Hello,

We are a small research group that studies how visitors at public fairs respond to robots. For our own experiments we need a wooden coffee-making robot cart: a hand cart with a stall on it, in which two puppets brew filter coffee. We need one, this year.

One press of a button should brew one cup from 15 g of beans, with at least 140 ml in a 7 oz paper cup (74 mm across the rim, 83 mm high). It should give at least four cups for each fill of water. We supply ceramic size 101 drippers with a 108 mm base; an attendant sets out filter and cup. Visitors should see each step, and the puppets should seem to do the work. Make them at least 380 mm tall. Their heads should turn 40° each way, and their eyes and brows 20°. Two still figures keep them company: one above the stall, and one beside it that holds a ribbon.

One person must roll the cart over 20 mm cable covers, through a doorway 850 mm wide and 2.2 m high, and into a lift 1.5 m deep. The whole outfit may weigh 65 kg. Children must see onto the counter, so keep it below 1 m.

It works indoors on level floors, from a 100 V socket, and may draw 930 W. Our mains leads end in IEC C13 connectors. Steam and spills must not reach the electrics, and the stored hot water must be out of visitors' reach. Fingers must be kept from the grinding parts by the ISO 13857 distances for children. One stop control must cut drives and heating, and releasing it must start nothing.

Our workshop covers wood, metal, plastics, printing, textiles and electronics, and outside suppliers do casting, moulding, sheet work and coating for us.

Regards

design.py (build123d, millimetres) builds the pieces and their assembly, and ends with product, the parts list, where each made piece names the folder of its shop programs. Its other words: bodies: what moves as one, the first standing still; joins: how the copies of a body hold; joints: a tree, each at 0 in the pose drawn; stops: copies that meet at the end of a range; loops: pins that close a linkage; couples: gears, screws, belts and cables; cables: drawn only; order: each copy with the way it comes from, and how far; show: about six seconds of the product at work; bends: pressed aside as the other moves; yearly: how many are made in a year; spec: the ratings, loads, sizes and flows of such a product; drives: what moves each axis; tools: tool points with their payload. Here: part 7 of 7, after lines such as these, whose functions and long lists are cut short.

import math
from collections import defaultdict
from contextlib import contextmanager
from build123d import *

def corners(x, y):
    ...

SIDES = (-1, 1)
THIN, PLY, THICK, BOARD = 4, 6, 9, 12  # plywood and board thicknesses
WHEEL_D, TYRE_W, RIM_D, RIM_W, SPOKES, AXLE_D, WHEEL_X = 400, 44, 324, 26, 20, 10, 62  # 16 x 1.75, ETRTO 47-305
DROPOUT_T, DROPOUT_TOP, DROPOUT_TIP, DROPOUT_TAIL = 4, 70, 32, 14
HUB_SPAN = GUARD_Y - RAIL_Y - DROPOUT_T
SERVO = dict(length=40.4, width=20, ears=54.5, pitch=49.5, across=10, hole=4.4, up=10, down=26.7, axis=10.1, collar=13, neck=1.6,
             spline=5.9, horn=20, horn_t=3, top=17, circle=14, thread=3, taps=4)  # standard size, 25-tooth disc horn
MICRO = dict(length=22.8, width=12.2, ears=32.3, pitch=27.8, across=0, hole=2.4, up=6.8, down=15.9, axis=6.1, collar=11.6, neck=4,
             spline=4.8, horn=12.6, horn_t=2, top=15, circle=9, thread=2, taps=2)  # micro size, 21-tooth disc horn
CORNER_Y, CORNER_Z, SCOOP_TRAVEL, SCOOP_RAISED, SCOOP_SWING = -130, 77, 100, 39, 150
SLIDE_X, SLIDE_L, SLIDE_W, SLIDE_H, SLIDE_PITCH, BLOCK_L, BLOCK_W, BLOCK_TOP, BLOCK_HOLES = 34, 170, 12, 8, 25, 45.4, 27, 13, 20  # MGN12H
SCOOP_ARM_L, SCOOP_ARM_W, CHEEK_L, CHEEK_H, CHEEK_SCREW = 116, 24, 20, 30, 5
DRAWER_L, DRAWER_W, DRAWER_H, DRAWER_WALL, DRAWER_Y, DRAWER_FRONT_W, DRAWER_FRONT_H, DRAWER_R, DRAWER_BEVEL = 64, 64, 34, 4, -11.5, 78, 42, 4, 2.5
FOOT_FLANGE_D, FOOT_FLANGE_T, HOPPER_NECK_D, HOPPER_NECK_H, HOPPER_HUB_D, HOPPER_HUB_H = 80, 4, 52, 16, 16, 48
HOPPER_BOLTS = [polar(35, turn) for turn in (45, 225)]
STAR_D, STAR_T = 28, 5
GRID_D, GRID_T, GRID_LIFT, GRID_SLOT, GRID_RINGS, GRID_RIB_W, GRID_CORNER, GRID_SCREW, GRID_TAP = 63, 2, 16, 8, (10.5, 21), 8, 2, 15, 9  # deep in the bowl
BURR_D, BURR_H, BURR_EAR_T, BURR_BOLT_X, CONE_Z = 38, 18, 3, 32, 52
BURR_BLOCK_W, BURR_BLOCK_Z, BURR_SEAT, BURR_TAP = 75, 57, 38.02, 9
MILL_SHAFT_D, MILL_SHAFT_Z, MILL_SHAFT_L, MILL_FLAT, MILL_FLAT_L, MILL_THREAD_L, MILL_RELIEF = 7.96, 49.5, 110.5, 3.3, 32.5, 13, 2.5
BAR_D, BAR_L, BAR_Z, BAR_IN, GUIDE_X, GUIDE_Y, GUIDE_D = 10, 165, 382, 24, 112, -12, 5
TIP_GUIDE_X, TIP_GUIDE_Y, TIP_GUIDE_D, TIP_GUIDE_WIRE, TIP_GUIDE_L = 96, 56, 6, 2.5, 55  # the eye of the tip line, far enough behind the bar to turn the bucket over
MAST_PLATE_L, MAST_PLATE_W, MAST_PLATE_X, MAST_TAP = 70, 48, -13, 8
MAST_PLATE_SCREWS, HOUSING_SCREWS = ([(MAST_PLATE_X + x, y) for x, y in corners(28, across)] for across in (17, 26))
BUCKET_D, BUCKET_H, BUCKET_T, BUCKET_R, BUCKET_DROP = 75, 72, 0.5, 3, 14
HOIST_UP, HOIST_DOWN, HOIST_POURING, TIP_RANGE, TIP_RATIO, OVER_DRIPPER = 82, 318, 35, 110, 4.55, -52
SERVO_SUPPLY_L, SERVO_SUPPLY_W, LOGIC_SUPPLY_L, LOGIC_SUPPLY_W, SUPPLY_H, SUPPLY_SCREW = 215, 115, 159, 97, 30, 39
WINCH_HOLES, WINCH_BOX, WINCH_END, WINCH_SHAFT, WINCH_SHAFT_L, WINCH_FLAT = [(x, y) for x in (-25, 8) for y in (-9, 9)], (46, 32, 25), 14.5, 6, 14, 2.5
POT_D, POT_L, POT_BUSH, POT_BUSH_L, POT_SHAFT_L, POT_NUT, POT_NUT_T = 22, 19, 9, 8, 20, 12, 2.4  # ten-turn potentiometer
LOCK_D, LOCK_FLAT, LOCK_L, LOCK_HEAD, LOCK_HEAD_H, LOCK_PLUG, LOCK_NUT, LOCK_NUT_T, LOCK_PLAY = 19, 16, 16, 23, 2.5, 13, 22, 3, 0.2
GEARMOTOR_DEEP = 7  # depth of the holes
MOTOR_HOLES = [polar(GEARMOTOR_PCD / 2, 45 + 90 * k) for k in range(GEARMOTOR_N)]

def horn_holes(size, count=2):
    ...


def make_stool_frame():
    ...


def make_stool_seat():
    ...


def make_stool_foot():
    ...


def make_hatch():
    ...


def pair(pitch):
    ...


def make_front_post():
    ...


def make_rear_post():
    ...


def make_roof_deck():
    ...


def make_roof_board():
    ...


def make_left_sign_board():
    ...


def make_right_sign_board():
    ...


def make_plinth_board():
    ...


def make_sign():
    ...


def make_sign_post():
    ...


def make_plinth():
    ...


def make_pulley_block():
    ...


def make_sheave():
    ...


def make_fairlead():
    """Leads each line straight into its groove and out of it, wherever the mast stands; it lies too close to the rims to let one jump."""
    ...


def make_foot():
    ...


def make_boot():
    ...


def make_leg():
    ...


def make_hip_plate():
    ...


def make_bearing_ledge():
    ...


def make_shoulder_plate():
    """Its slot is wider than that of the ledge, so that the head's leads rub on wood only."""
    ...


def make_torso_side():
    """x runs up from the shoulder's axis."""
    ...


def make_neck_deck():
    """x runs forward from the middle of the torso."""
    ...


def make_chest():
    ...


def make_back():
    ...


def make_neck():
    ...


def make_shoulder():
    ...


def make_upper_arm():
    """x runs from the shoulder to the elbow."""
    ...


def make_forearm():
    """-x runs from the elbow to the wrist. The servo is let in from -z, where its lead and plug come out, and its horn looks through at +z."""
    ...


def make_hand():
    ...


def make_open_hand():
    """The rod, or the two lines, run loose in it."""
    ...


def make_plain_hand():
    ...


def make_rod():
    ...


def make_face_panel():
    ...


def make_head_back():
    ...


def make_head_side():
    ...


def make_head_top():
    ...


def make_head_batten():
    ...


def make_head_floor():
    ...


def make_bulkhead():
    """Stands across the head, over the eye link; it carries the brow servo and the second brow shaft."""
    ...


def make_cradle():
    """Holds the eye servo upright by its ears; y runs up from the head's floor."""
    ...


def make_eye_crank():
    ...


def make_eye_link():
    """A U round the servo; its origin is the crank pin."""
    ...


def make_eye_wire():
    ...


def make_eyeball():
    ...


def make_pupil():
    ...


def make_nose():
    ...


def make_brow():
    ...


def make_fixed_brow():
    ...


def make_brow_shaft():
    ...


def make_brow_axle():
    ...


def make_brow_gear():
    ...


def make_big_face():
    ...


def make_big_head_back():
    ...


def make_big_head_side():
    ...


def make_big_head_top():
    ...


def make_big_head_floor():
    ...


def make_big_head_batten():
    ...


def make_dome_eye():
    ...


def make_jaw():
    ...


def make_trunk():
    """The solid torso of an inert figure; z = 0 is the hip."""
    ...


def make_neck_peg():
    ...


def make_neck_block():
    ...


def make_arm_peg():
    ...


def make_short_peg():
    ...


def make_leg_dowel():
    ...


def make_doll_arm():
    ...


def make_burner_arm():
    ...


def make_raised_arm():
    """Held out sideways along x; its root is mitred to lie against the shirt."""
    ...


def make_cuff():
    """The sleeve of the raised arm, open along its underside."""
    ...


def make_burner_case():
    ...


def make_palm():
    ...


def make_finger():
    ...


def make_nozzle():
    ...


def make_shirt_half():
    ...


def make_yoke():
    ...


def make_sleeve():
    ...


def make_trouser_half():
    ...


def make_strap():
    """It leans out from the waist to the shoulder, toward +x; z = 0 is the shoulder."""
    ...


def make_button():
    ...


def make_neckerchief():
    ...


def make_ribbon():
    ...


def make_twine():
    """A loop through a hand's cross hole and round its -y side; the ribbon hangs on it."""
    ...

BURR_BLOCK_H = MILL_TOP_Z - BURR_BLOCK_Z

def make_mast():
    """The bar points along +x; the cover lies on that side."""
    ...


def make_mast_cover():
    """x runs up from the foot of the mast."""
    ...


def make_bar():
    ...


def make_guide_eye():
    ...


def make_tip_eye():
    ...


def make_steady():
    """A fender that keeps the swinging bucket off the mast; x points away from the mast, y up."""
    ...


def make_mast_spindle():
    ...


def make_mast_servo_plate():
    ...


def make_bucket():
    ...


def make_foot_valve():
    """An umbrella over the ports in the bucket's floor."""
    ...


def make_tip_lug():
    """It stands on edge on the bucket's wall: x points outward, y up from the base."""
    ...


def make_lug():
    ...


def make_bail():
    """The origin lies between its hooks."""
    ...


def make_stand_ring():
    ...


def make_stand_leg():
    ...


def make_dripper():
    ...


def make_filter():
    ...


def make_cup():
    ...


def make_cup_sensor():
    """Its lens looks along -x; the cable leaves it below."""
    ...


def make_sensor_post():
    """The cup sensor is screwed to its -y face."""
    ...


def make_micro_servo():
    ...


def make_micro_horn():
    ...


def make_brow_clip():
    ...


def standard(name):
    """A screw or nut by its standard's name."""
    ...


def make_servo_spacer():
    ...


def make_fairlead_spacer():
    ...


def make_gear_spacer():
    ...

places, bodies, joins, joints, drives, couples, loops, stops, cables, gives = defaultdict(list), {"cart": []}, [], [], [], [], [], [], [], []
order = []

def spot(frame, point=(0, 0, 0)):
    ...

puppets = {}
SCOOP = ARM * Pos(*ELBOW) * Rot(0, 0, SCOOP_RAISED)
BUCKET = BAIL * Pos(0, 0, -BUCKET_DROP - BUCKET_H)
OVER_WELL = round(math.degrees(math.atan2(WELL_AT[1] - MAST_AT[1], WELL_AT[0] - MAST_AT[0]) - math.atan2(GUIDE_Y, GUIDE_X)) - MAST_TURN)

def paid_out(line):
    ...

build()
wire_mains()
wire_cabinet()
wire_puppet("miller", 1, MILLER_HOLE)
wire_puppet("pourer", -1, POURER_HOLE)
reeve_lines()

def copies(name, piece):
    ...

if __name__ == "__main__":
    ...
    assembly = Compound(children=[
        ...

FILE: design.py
        *copies("Servo spacer", make_servo_spacer()),  # Servo spacer
        *copies("Mast servo plate", make_mast_servo_plate()),  # Mast servo plate
        *copies("ISO10642 M3x35", standard("ISO10642 M3x35")),  # ISO10642 M3x35
        *copies("Mast spindle", make_mast_spindle()),  # Mast spindle
        *copies("ISO4762 M3x35", standard("ISO4762 M3x35")),  # ISO4762 M3x35
        *copies("ISO4762 M3x25", standard("ISO4762 M3x25")),  # ISO4762 M3x25
        *copies("Mast", make_mast()),  # Mast
        *copies("Mast cover", make_mast_cover()),  # Mast cover
        *copies("Steady", make_steady()),  # Steady
        *copies("WOOD 2.5x25", standard("WOOD 2.5x25")),  # WOOD 2.5x25
        *copies("Bar", make_bar()),  # Bar
        *copies("Guide eye", make_guide_eye()),  # Guide eye
        *copies("Tip eye", make_tip_eye()),  # Tip eye
        *copies("WOOD 2.5x35", standard("WOOD 2.5x35")),  # WOOD 2.5x35
        *copies("Hip plate", make_hip_plate()),  # Hip plate
        *copies("Leg", make_leg()),  # Leg
        *copies("Foot", make_foot()),  # Foot
        *copies("Torso side", make_torso_side()),  # Torso side
        *copies("Chest", make_chest()),  # Chest
        *copies("WOOD 2.5x16", standard("WOOD 2.5x16")),  # WOOD 2.5x16
        *copies("Neck deck", make_neck_deck()),  # Neck deck
        *copies("Back", make_back()),  # Back
        *copies("Bearing ledge", make_bearing_ledge()),  # Bearing ledge
        *copies("Shoulder plate", make_shoulder_plate()),  # Shoulder plate
        *copies("Shirt half", make_shirt_half()),  # Shirt half
        *copies("Yoke", make_yoke()),  # Yoke
        *copies("Strap", make_strap()),  # Strap
        *copies("Trouser half", make_trouser_half()),  # Trouser half
        *copies("Button", make_button()),  # Button
        *copies("Neck", make_neck()),  # Neck
        *copies("Forearm", make_forearm()),  # Forearm
        *copies("Elbow servo", make_micro_servo()),  # Elbow servo
        *copies("Elbow horn", make_micro_horn()),  # Elbow horn
        *copies("TAPPING 2.2x9.5", standard("TAPPING 2.2x9.5")),  # TAPPING 2.2x9.5
        *copies("Hand", make_hand()),  # Hand
        *copies("TAPPING 2.9x25", standard("TAPPING 2.9x25")),  # TAPPING 2.9x25
        *copies("Upper arm", make_upper_arm()),  # Upper arm
        *copies("ISO7045 M2x6", standard("ISO7045 M2x6")),  # ISO7045 M2x6
        *copies("Shoulder", make_shoulder()),  # Shoulder
        *copies("ISO10642 M3x45", standard("ISO10642 M3x45")),  # ISO10642 M3x45
        *copies("Sleeve", make_sleeve()),  # Sleeve
        *copies("Open hand", make_open_hand()),  # Open hand
        *copies("Rod", make_rod()),  # Rod
        *copies("Head floor", make_head_floor()),  # Head floor
        *copies("Eyeball", make_eyeball()),  # Eyeball
        *copies("Pupil", make_pupil()),  # Pupil
        *copies("Eye wire", make_eye_wire()),  # Eye wire
        *copies("ISO4762 M4x70", standard("ISO4762 M4x70")),  # ISO4762 M4x70
        *copies("Cradle", make_cradle()),  # Cradle
        *copies("Micro servo", make_micro_servo()),  # Micro servo
        *copies("Micro horn", make_micro_horn()),  # Micro horn
        *copies("Eye crank", make_eye_crank()),  # Eye crank
        *copies("ISO7045 M2x5", standard("ISO7045 M2x5")),  # ISO7045 M2x5
        *copies("Eye link", make_eye_link()),  # Eye link
        *copies("ISO7045 M2x10", standard("ISO7045 M2x10")),  # ISO7045 M2x10
        *copies("ISO4032 M2", standard("ISO4032 M2")),  # ISO4032 M2
        *copies("Bulkhead", make_bulkhead()),  # Bulkhead
        *copies("Brow gear", make_brow_gear()),  # Brow gear
        *copies("Brow shaft", make_brow_shaft()),  # Brow shaft
        *copies("Brow axle", make_brow_axle()),  # Brow axle
        *copies("Gear spacer", make_gear_spacer()),  # Gear spacer
        *copies("Brow clip", make_brow_clip()),  # Brow clip
        *copies("Head batten", make_head_batten()),  # Head batten
        *copies("Face panel", make_face_panel()),  # Face panel
        *copies("Head back", make_head_back()),  # Head back
        *copies("Head top", make_head_top()),  # Head top
        *copies("Nose", make_nose()),  # Nose
        *copies("Brow", make_brow()),  # Brow
        *copies("Head side", make_head_side()),  # Head side
        *copies("WOOD 4x50", standard("WOOD 4x50")),  # WOOD 4x50
        *copies("Plain hand", make_plain_hand()),  # Plain hand
        *copies("Front post", make_front_post()),  # Front post
        *copies("Rear post", make_rear_post()),  # Rear post
        *copies("WOOD 8x90", standard("WOOD 8x90")),  # WOOD 8x90
        *copies("WOOD 6x70", standard("WOOD 6x70")),  # WOOD 6x70
        *copies("WOOD 5x45", standard("WOOD 5x45")),  # WOOD 5x45
        *copies("Roof deck", make_roof_deck()),  # Roof deck
        *copies("Roof board", make_roof_board()),  # Roof board
        *copies("Left sign board", make_left_sign_board()),  # Left sign board
        *copies("Plinth board", make_plinth_board()),  # Plinth board
        *copies("Right sign board", make_right_sign_board()),  # Right sign board
        *copies("Pulley block", make_pulley_block()),  # Pulley block
        *copies("Sheave", make_sheave()),  # Sheave
        *copies("Fairlead", make_fairlead()),  # Fairlead
        *copies("Fairlead spacer", make_fairlead_spacer()),  # Fairlead spacer
        *copies("Sign post", make_sign_post()),  # Sign post
        *copies("Sign", make_sign()),  # Sign
        *copies("Plinth", make_plinth()),  # Plinth
        *copies("Leg dowel", make_leg_dowel()),  # Leg dowel
        *copies("Trunk", make_trunk()),  # Trunk
        *copies("Arm peg", make_arm_peg()),  # Arm peg
        *copies("Burner arm", make_burner_arm()),  # Burner arm
        *copies("Burner case", make_burner_case()),  # Burner case
        *copies("Palm", make_palm()),  # Palm
        *copies("WOOD 3x45", standard("WOOD 3x45")),  # WOOD 3x45
        *copies("Nozzle", make_nozzle()),  # Nozzle
        *copies("Finger", make_finger()),  # Finger
        *copies("Neck peg", make_neck_peg()),  # Neck peg
        *copies("Big head floor", make_big_head_floor()),  # Big head floor
        *copies("Neck block", make_neck_block()),  # Neck block
        *copies("Big head batten", make_big_head_batten()),  # Big head batten
        *copies("Big head side", make_big_head_side()),  # Big head side
        *copies("Big head top", make_big_head_top()),  # Big head top
        *copies("Big face", make_big_face()),  # Big face
        *copies("Dome eye", make_dome_eye()),  # Dome eye
        *copies("Fixed brow", make_fixed_brow()),  # Fixed brow
        *copies("Jaw", make_jaw()),  # Jaw
        *copies("Big head back", make_big_head_back()),  # Big head back
        *copies("TAPPING 4.2x38", standard("TAPPING 4.2x38")),  # TAPPING 4.2x38
        *copies("Bucket", make_bucket()),  # Bucket
        *copies("Lug", make_lug()),  # Lug
        *copies("Tip lug", make_tip_lug()),  # Tip lug
        *copies("Foot valve", make_foot_valve()),  # Foot valve
        *copies("Bail", make_bail()),  # Bail
        *copies("Stand ring", make_stand_ring()),  # Stand ring
        *copies("Stand leg", make_stand_leg()),  # Stand leg
        *copies("Dripper", make_dripper()),  # Dripper
        *copies("Filter", make_filter()),  # Filter
        *copies("Cup", make_cup()),  # Cup
        *copies("Sensor post", make_sensor_post()),  # Sensor post
        *copies("Cup sensor", make_cup_sensor()),  # Cup sensor
        *copies("Hatch", make_hatch()),  # Hatch
        *copies("Stool seat", make_stool_seat()),  # Stool seat
        *copies("Stool frame", make_stool_frame()),  # Stool frame
        *copies("Stool foot", make_stool_foot()),  # Stool foot
        *copies("Boot", make_boot()),  # Boot
        *copies("Doll arm", make_doll_arm()),  # Doll arm
        *copies("Short peg", make_short_peg()),  # Short peg
        *copies("Raised arm", make_raised_arm()),  # Raised arm
        *copies("Cuff", make_cuff()),  # Cuff
        *copies("Ribbon", make_ribbon()),  # Ribbon
        *copies("Twine", make_twine()),  # Twine
        *copies("Neckerchief", make_neckerchief()),  # Neckerchief
    ])

PINE, HONEY, PALE, DARK, BEECH = "#e3c08c wood", "#c48a2c wood", "#d9b583 wood", "#3d2618 wood", "#d8b088 wood"
MADE = [
    ("mild steel S235", "#14302a paint", "Guard, Floor rail, Floor tube, Upright, Top rail, Tie tube, Stand, Handle, Dropout, Crush sleeve, Earth tab, Prop plate"),
    ("pine", PINE, "Chock, Tail prop, Runner, Deck board, Sill board, Tail board, Corner batten, Partition batten, Cleat, Pot stop, Well batten, Head batten, Big head batten, Leg, Trunk, Neck block, Box batten, Palm"),
    ("pine", HONEY, "Plank, Side plank, Front post, Rear post, Roof board, Left sign board, Right sign board, Plinth board, Sign post"),
    ("plywood", HONEY, "Counter, Roof deck, Sign, Hatch, Switch panel, Door, Jamb"),

    ("plywood", PALE, "Shelf, Tray board, Partition, Switch pad, Load pad, Hip plate, Torso side, Chest, Back, Neck deck, Bearing ledge, Upper arm, Head floor, Cradle, Bulkhead, "
                      "Brow gear, Face panel, Head back, Head top, Head side, Big face, Big head back, Big head side, Big head top, Big head floor, Box floor, Rack, Saddle, "
                      "Servo wall, Left arm plate, Right arm plate, Scoop arm, Cheek, Motor plate, Mast servo plate"),
    ("plywood", "#2e2016 wood", "Idler, Drive gear, Slide pinion, Brow, Fixed brow"),
    ("plywood", DARK, "Box front, Box back, Box lid, Steady"),
    ("pine", DARK, "Box side, Plinth"),
    ("beech", DARK, "Mast, Mast cover"),
    ("walnut", "#4a2a1a wood", "Mill base, Mill top, Mill side, Mill back, Mill front"),
    ("beech", "#8a5a2e wood", "Drawer, Drawer front, Button"),
    ("beech", BEECH, "Foot, Boot, Shoulder, Forearm, Hand, Open hand, Plain hand, Nose, Jaw, Neck peg, Arm peg, Short peg, Leg dowel, Doll arm, Raised arm, Burner arm, Finger, Bar, Sensor post"),
    ("beech", "white paint", "Eyeball, Dome eye"),
    ("beech", "black paint", "Pupil"),
    ("cherry", "#8c4422 wood", "Rod"),
    ("fabric", "#e6e4de cloth", "Shirt half, Yoke, Sleeve, Cuff"),
    ("fabric", "#262c48 cloth", "Trouser half, Strap"),
    ("fabric", "#c4141e cloth", "Neckerchief"),
    ("fabric", "#1a4fb0 cloth", "Ribbon"),
    ("felt", "#ece6d8 cloth", "Felt seal"),
    ("PVC", "grey plastic", "Winch cover"),
    ("card", "#e4ecf2 paper", "Notice"),
    ("acetal (POM)", "white plastic", "Eye crank, Eye link"),
    ("acetal (POM)", "black plastic", "Fairlead"),
    ("aluminium 6061-T6", "aluminium", "Neck, Shoulder plate, Mast spindle, Mast housing, Bearing spacer, Drum, Pot plate"),
    ("aluminium 6061-T6", "anodised aluminium", "Burr housing, Well collar"),
    ("aluminium 6061-T6", "black paint", "Nozzle"),
    ("brass C360", "brass", "Brow shaft, Brow axle"),
    ("phosphor bronze", "bronze", "Mill wheel"),
    ("aluminium 6061-T6", "#3a3428 anodised aluminium", "Hopper foot"),
    ("aluminium 6061-T6", "black anodised aluminium", "Heat plate"),
    ("brass C260", "#5a5038 paint", "Bowl"),
    ("stainless steel 303", "stainless steel", "Mill pinion, Jack shaft"),
    ("stainless steel 420", "stainless steel", "Mill spindle"),
    ("stainless steel 304", "stainless steel", "Burner case, Eye wire, Lug, Tip lug, Bail, Box pipe, Leg pipe, Line pipe, Mast pipe"),
    ("stainless steel 304", "blackened stainless steel", "Star nut, Finger grid"),
    ("stainless steel 304", "#a8281e paint", "Bucket"),
    ("mild steel S235", "black paint", "Stand ring, Stand leg"),
]


def tapped(d, pitch, points, z, depth):
    return [{"male": False, "d": d, "pitch": pitch, "from": [x, y, z], "to": [x, y, z - depth]} for x, y in points]


def male(d, pitch, start, end):
    return {"male": True, "d": d, "pitch": pitch, "from": list(start), "to": list(end)}


def sold(name, material, finish, grams, threads=None):
    return {"bought": name, "material": material, "finish": finish, "grams": grams, **({"threads": threads} if threads else {})}


WHEEL = "cycle wheel 16 x 1.75, 20 spokes, ball-bearing hub, M10 axle, with tyre and reflectors"
STOOL = "steel tube stool 305 x 455"
STANDARD_SERVO = "hobby servo standard 60 g, digital, sealed to IP67, 270 deg, 2 N m, with disc horn"
MICRO_SERVO = "hobby servo micro 13 g, metal gears, 0.18 N m, with disc horn"
ELBOW_SERVO = "hobby servo micro 20 g, coreless, steel gears, 0.4 N m, with disc horn"
WINCH = "worm gear motor 12 V 30 rpm, 0.5 N m, 46 x 32, shaft 6 mm, Hall encoder"
MILL_MOTOR = "planetary gear motor 36 mm, 12 V, 110 rpm, 1.5 N m"
SLIDE = "profile rail and carriage miniature 12, long, 170 long"
BURRS = "conical coffee burr set 38 mm, hardened steel"
PULLEY_BLOCK = "double pulley block 25 mm, screw-on"
LIMIT = "subminiature microswitch with long lever, 20 x 10, 0.06 N at the lever, 0.1 A"
LOAD = "microswitch V3 with short lever and grooved roller, 28 x 16, 4.7 N at the roller, 1 NC"
BALL_SLIDE = "partial-extension ball slide 35 x 350, opens 245, 20 kg, stainless steel"
STOP = "emergency stop button 22 mm, 40 mm head, twist release, 2 NC, 10 A"
BREW = "push button 22 mm, flush, green, 1 NO"
POT = "ten-turn potentiometer 10 k, 22 mm, shaft 6 mm with flat, with nut"
KETTLE_UNIT = "electric water pot 100 V 600 W, 1.5 l, with thermostat, boil-dry thermal cut-out, thermistor, low-water switch and detachable plug"
BUTT_HINGE = "butt hinge 40 x 40, stainless steel"
LOCK = "cam lock 19 x 16, cam 35, cranked 4"
INLET = "IEC appliance inlet with switch and fuse, C14, 10 A, screwed"
AXLE_END = HUB_SPAN / 2 + DROPOUT_T + 13
MICRO_TAPS = tapped(2, 0.4, horn_holes(MICRO), MICRO["top"], MICRO["horn_t"])
BOUGHT = {
    "Axle": sold(WHEEL, "steel", "zinc steel", 150, [male(AXLE_D, 1.5, (0, 0, side * HUB_SPAN / 2), (0, 0, side * AXLE_END)) for side in SIDES]),
    "Wheel": sold(WHEEL, "steel", "#9a8a76 paint", 850),
    "Tyre": sold(WHEEL, "rubber", "black rubber", 560),
    "Reflector": sold(WHEEL, "acrylic", "#f08410 plastic", 14),
    "Stool frame": sold(STOOL, "steel", "#8e9092 paint", 1400),
    "Stool seat": sold(STOOL, "plywood", "#242424 plastic", 450),
    "Stool foot": sold(STOOL, "PVC", "black plastic", 6),
    "Servo": sold(STANDARD_SERVO, "pa6, glass-filled", "black plastic", 58),
    "Servo horn": sold(STANDARD_SERVO, "aluminium", "aluminium", 4, tapped(3, 0.5, horn_holes(SERVO, 4), SERVO["top"], SERVO["horn_t"])),
    "Micro servo": sold(MICRO_SERVO, "pa6, glass-filled", "black plastic", 12.5),
    "Micro horn": sold(MICRO_SERVO, "aluminium", "aluminium", 1.5, MICRO_TAPS),
    "Elbow servo": sold(ELBOW_SERVO, "aluminium", "black paint", 19),
    "Elbow horn": sold(ELBOW_SERVO, "aluminium", "aluminium", 1.5, MICRO_TAPS),
    "Winch motor": sold(WINCH, "zinc alloy", "zinc alloy", 155, tapped(3, 0.5, WINCH_HOLES, 0, 5)),
    "Winch shaft": sold(WINCH, "steel", "steel", 8),
    "Mill gearbox": sold(MILL_MOTOR, "steel and zinc", "steel", 181.7, tapped(3, 0.5, MOTOR_HOLES, 0, GEARMOTOR_DEEP)),
    "Mill motor": sold(MILL_MOTOR, "zinc steel", "grey zinc steel", 215),
    "Mill motor shaft": sold(MILL_MOTOR, "steel C45", "steel", 11),
    "Slide rail": sold(SLIDE, "steel", "steel", 110),
    "Slide block": sold(SLIDE, "steel", "steel", 54, tapped(3, 0.5, corners(BLOCK_HOLES / 2, BLOCK_HOLES / 2), BLOCK_TOP, 3.5)),
    "Ring burr": sold(BURRS, "stainless steel 420", "stainless steel", 65),
    "Cone burr": sold(BURRS, "stainless steel 420", "stainless steel", 45),
    "Bush": sold("flanged sintered bush 8 x 12 x 8, flange 16 x 2, food-grade oil", "sintered bronze", "bronze", 4.5),
    "Pulley block": sold(PULLEY_BLOCK, "steel", "zinc steel", 20),
    "Sheave": sold(PULLEY_BLOCK, "PA6", "black plastic", 6),
    "Guide eye": sold("screw eye 2 x 12, eye 5, wood thread", "steel", "blackened steel", 0.8, [male(2, -0.9, (0, 6, 0), (0, GUIDE_D / 2 + 13, 0))]),
    "Tip eye": sold("screw eye 2.5 x 55, eye 6, wood thread", "steel", "blackened steel", 3,
                    [male(TIP_GUIDE_WIRE, -1.1, (0, TIP_GUIDE_Y - BAR_D / 2 - 2, 0), (0, (TIP_GUIDE_D + TIP_GUIDE_WIRE) / 2 + TIP_GUIDE_L, 0))]),
    "Foot valve": sold("umbrella valve 35 mm, food-grade silicone, no preload, for a 4 mm hole", "silicone", "white rubber", 1.5),
    "Twine": sold("cotton twine 1 mm", "cotton twine", "#1a4fb0 cloth", 0.1),
    "Bead": sold("wooden cylinder bead 14 x 12", "beech", "beech", 1.2),
    "Axle sleeve": sold("spacer sleeve 3.1 x 5 h9 x 13, brass", "brass", "brass", 1.3),
    "Axle spacer": sold("spacer sleeve 5.1 x 7 x 4, brass", "brass", "brass", 0.6),
    "Axle shim": sold("shim ring 5.1 x 7 x 0.5, brass", "brass", "brass", 0.08),
    "Lock washer": sold("spring lock washer M4, DIN 127 B, 4.1 x 7.6 x 0.9", "spring steel", "zinc steel", 0.2),
    "Board spacer": sold("spacer sleeve 3.2 x 6 x 6, nylon", "PA6", "white plastic", 0.15),
    "Servo spacer": sold("spacer sleeve 3.2 x 6 x 17, aluminium", "aluminium", "aluminium", 1),
    "Pot spacer": sold("spacer sleeve 3.2 x 6 x 38, aluminium", "aluminium", "aluminium", 2),
    "Grid spacer": sold("spacer sleeve 3.2 x 6 x 16, stainless steel", "stainless steel 304", "stainless steel", 2.6),
    "Fairlead spacer": sold("spacer sleeve 3.2 x 6 x 30, aluminium", "aluminium", "aluminium", 1.6),
    "Gear spacer": sold("spacer sleeve 4.3 x 8 x 6.2, nylon", "PA6", "white plastic", 0.25),
    "Bearing outer ring": {"bought": "BEARING 6804"},
    "Bearing inner ring": {"bought": "BEARING 6804"},
    "Small outer ring": {"bought": "BEARING 685"},
    "Small inner ring": {"bought": "BEARING 685"},
    "DIN1587 M8": {"bought": "DIN1587 M8", "finish": "blackened steel"},
    "ISO4762 M3x25": {"bought": "ISO4762 M3x25", "material": "stainless steel 304", "finish": "blackened stainless steel"},
    "Spindle clip": {"bought": "DIN6799 6"},
    "Brow clip": {"bought": "DIN6799 3.2"},
    "Dripper": sold("ceramic coffee dripper size 101, three holes", "ceramic", "#34120e plastic", 240),
    "Filter": sold("paper coffee filter size 101", "paper", "#d2b27a paper", 1.5),
    "Cup": sold("paper cup 7 oz", "paper", "#dcc09a paper", 5),
    "Cup sensor": sold("diffuse infrared sensor 20 x 10.8 x 31, range 5 to 100 mm, adjustable, 12 to 24 V DC, IP67, with cable", "PBT-GF30", "black plastic", 15),
    "Kettle": sold(KETTLE_UNIT, "stainless steel 304", "stainless steel", 750),
    "Kettle plug": sold(KETTLE_UNIT, "PBT-GF30", "black plastic", 20),
    "Drip tray": sold("stainless steel drip tray 330 x 140 x 54, 2 l, with sunk grid", "stainless steel 304", "stainless steel", 850),
    "Cabinet rail": sold(BALL_SLIDE, "stainless steel 304", "stainless steel", 150),
    "Drawer rail": sold(BALL_SLIDE, "stainless steel 304", "stainless steel", 113),
    "Fixed leaf": sold(BUTT_HINGE, "stainless steel 304", "stainless steel", 10),
    "Moving leaf": sold(BUTT_HINGE, "stainless steel 304", "stainless steel", 7),
    "Lock barrel": sold(LOCK, "zinc alloy", "chrome", 19, [male(LOCK_D, 1, (0, 0, 0), (0, 0, -LOCK_L))]),
    "Lock plug": sold(LOCK, "zinc alloy", "chrome", 15),
    "Lock cam": sold(LOCK, "steel", "zinc steel", 13),
    "Lock nut": sold(LOCK, "steel", "zinc steel", 3, tapped(LOCK_D, 1, [(0, 0)], LOCK_NUT_T, LOCK_NUT_T)),
    "Potentiometer": sold(POT, "PBT-GF30", "blue plastic", 15, [male(POT_BUSH, 0.75, (0, 0, 0), (0, 0, -POT_BUSH_L))]),
    "Pot shaft": sold(POT, "brass", "brass", 5),
    "Pot nut": sold(POT, "brass", "brass", 1.2, tapped(POT_BUSH, 0.75, [(0, 0)], POT_NUT_T, POT_NUT_T)),
    "Grommet": sold("rubber grommet for a 20 mm hole, 20 x 9, 6 mm panel", "rubber", "black rubber", 3),
    "Servo supply": sold("enclosed power supply 6 V 200 W, 33 A, 215 x 115 x 30", "aluminium", "aluminium", 660, tapped(3, 0.5, pair(SUPPLY_SCREW), 5, 5)),
    "Logic supply": sold("enclosed power supply 12 V 150 W, 12.5 A, 159 x 97 x 30", "aluminium", "aluminium", 480, tapped(3, 0.5, pair(SUPPLY_SCREW), 5, 5)),
    "Relay": sold("solid state relay 25 A, 24 to 380 V AC, control 3 to 32 V DC, with terminal cover", "PBT-GF30 V0", "black plastic", 110),
    "Breaker": sold("earth-leakage breaker 2 poles, 100 V 15 A, 15 mA, for a panel, with lever and test button, 80 x 44", "PA6 V0", "grey plastic", 90),
    "Fuse block": sold("blade fuse block 4 ways, common input, with cover and three 10 A fuses", "PA6 V0", "black plastic", 60),
    "Cord clip": {**sold("nylon P-clip 7 mm, 10 wide, M4, black", "pa6", "black plastic", 0.7), "flexible": True},
    "Terminal strip": sold("barrier terminal strip 6 poles, 250 V 15 A, with cover", "PA6 V0", "black plastic", 40),
    "Limit switch": sold(LIMIT, "PBT-GF30", "black plastic", 2),
    "Limit lever": {**sold(LIMIT, "stainless spring steel 301", "stainless steel", 0.4), "flexible": True},
    "Load switch": sold(LOAD, "PBT-GF30", "black plastic", 6),
    "Load lever": sold(LOAD, "stainless steel 304", "stainless steel", 1),
    "Stop button": sold(STOP, "PA6", "red plastic", 30, [male(22, 1.5, (0, 0, 0), (0, 0, -16))]),
    "Stop contacts": sold(STOP, "PA6", "black plastic", 35, tapped(22, 1.5, [(0, 0)], 0, 12)),
    "Brew button": sold(BREW, "PA6", "green plastic", 15, [male(22, 1.5, (0, 0, 0), (0, 0, -16))]),
    "Brew contacts": sold(BREW, "PA6", "black plastic", 25, tapped(22, 1.5, [(0, 0)], 0, 12)),
    "Start switch": sold("no-volt-release switch, 2 poles, 100 V 15 A, with start and stop buttons, 64 x 34", "PA6 V0", "black plastic", 70),
    "Inlet": sold(INLET, "pa6", "black plastic", 28),
    "Inlet rocker": sold(INLET, "pc", "red plastic", 1.5),
}
pieces = {name: {"folder": name.lower().replace(" ", "_"), "material": material, "finish": finish} for material, finish, names in MADE for name in names.split(", ")}
pieces |= {name: {"folder": name.lower().replace(" ", "_"), "material": "FR4", "finish": "green plastic"} for name in ("Controller", "Servo board")}
pieces |= BOUGHT | {name: {"bought": name} for name in places if name not in pieces and name not in BOUGHT}
pieces["Mill spindle"]["threads"] = [male(8, 1.25, (0, 0, MILL_SHAFT_L - MILL_THREAD_L), (0, 0, MILL_SHAFT_L))]
pieces["Star nut"]["threads"] = tapped(8, 1.25, [(0, 0)], STAR_T, STAR_T)
pieces["Mast housing"]["threads"] = tapped(3, 0.5, MAST_PLATE_SCREWS, MAST_TAP, MAST_TAP)
pieces["Burr housing"]["threads"] = tapped(3, 0.5, HOPPER_BOLTS, 0, BURR_TAP) + tapped(3, 0.5, pair(BURR_BOLT_X), BURR_TAP - BURR_BLOCK_H, BURR_TAP)
pieces["Hopper foot"]["threads"] = tapped(3, 0.5, pair(GRID_SCREW), HOPPER_NECK_H, GRID_TAP)
pieces["Bucket"]["inside"] = "stainless steel"
pieces["Kettle"]["inside"] = "dark grey paint"  # its non-stick lining
for name in ("Dripper", "Filter", "Cup"):
    pieces[name]["prop"] = True


def both_arms(shoulder, elbow):
    return {f"miller {side} {joint}": angle for side in ("right", "left") for joint, angle in (("shoulder", shoulder), ("elbow", elbow))}


def held(steps):
    pose = {f"{who} {joint}": 0 for who in puppets for joint in ("neck", "eyes")}
    return [{**step, "move": (pose := pose | step["move"])} for step in steps]


SHOW = [
    {"move": {"scoop elbow": -SCOOP_RAISED, "swing": OVER_WELL, "miller neck": 20, "miller eyes": 20, "pourer eyes": -20}, "seconds": 0.6},
    {"move": {"scoop slide": SCOOP_TRAVEL, "hoist drum": paid_out(HOIST_DOWN), "pourer left shoulder": 15, "pourer left elbow": 20, "pourer neck": -15, "pourer brows": 20}, "seconds": 1},
    {"move": {"mill spindle": 360, **both_arms(45, -40), "miller brows": 20}, "seconds": 0.6},
    {"move": {"mill spindle": 720, **both_arms(0, 10), "miller brows": -8}, "seconds": 0.6},
    {"move": {"scoop slide": 0, "hoist drum": paid_out(-HOIST_UP), "pourer left shoulder": 0, "pourer left elbow": 0, "miller neck": -20, "miller eyes": -20}, "seconds": 1},
    {"move": {"scoop elbow": SCOOP_SWING - SCOOP_RAISED, "pourer neck": -40, "pourer eyes": 20}, "seconds": 0.7},
    {"move": {"scoop elbow": 0, "pourer right shoulder": 20, "pourer right elbow": 25}, "seconds": 0.5},
    {"move": {"swing": OVER_DRIPPER, "pourer brows": -15}, "seconds": 0.6},
    {"move": {"tip": 50}, "seconds": 0.5},
    {"move": {"tip": 100, "swing": OVER_DRIPPER - 14, "hoist drum": paid_out(-HOIST_POURING)}, "seconds": 0.5},  # the mast follows the lip, to keep it over the filter
]

product = {
    "name": "Robot Cafe coffee cart",
    "yearly": 1,
    "pieces": pieces,
    "bodies": bodies,
    "joins": joins,
    "joints": joints,
    "stops": stops,
    "loops": loops,
    "couples": couples,
    "bends": [["Limit lever-1", "Bead-1"], ["Limit lever-2", "Bead-1"], *gives],
    "drives": drives,
    "tools": [{"on": "Drawer-1", "at": spot(SCOOP, (SCOOP_ARM_L + PLY + DRAWER_L / 2, DRAWER_Y, 0)), "payload_kg": 0.015},
              {"on": "Bucket-1", "at": spot(BUCKET, (0, 0, BUCKET_H / 2)), "payload_kg": 0.3}],
    "cables": cables,
    "order": order,
    "show": held(SHOW),
    "spec": {"grams": 55000,
             "volts": 100, "watts": 930, "hot": {"Kettle-1": 95, "Burner case-1": 20, "Burner case-2": 20}},  # the roof figure is inert: it has no gas
}
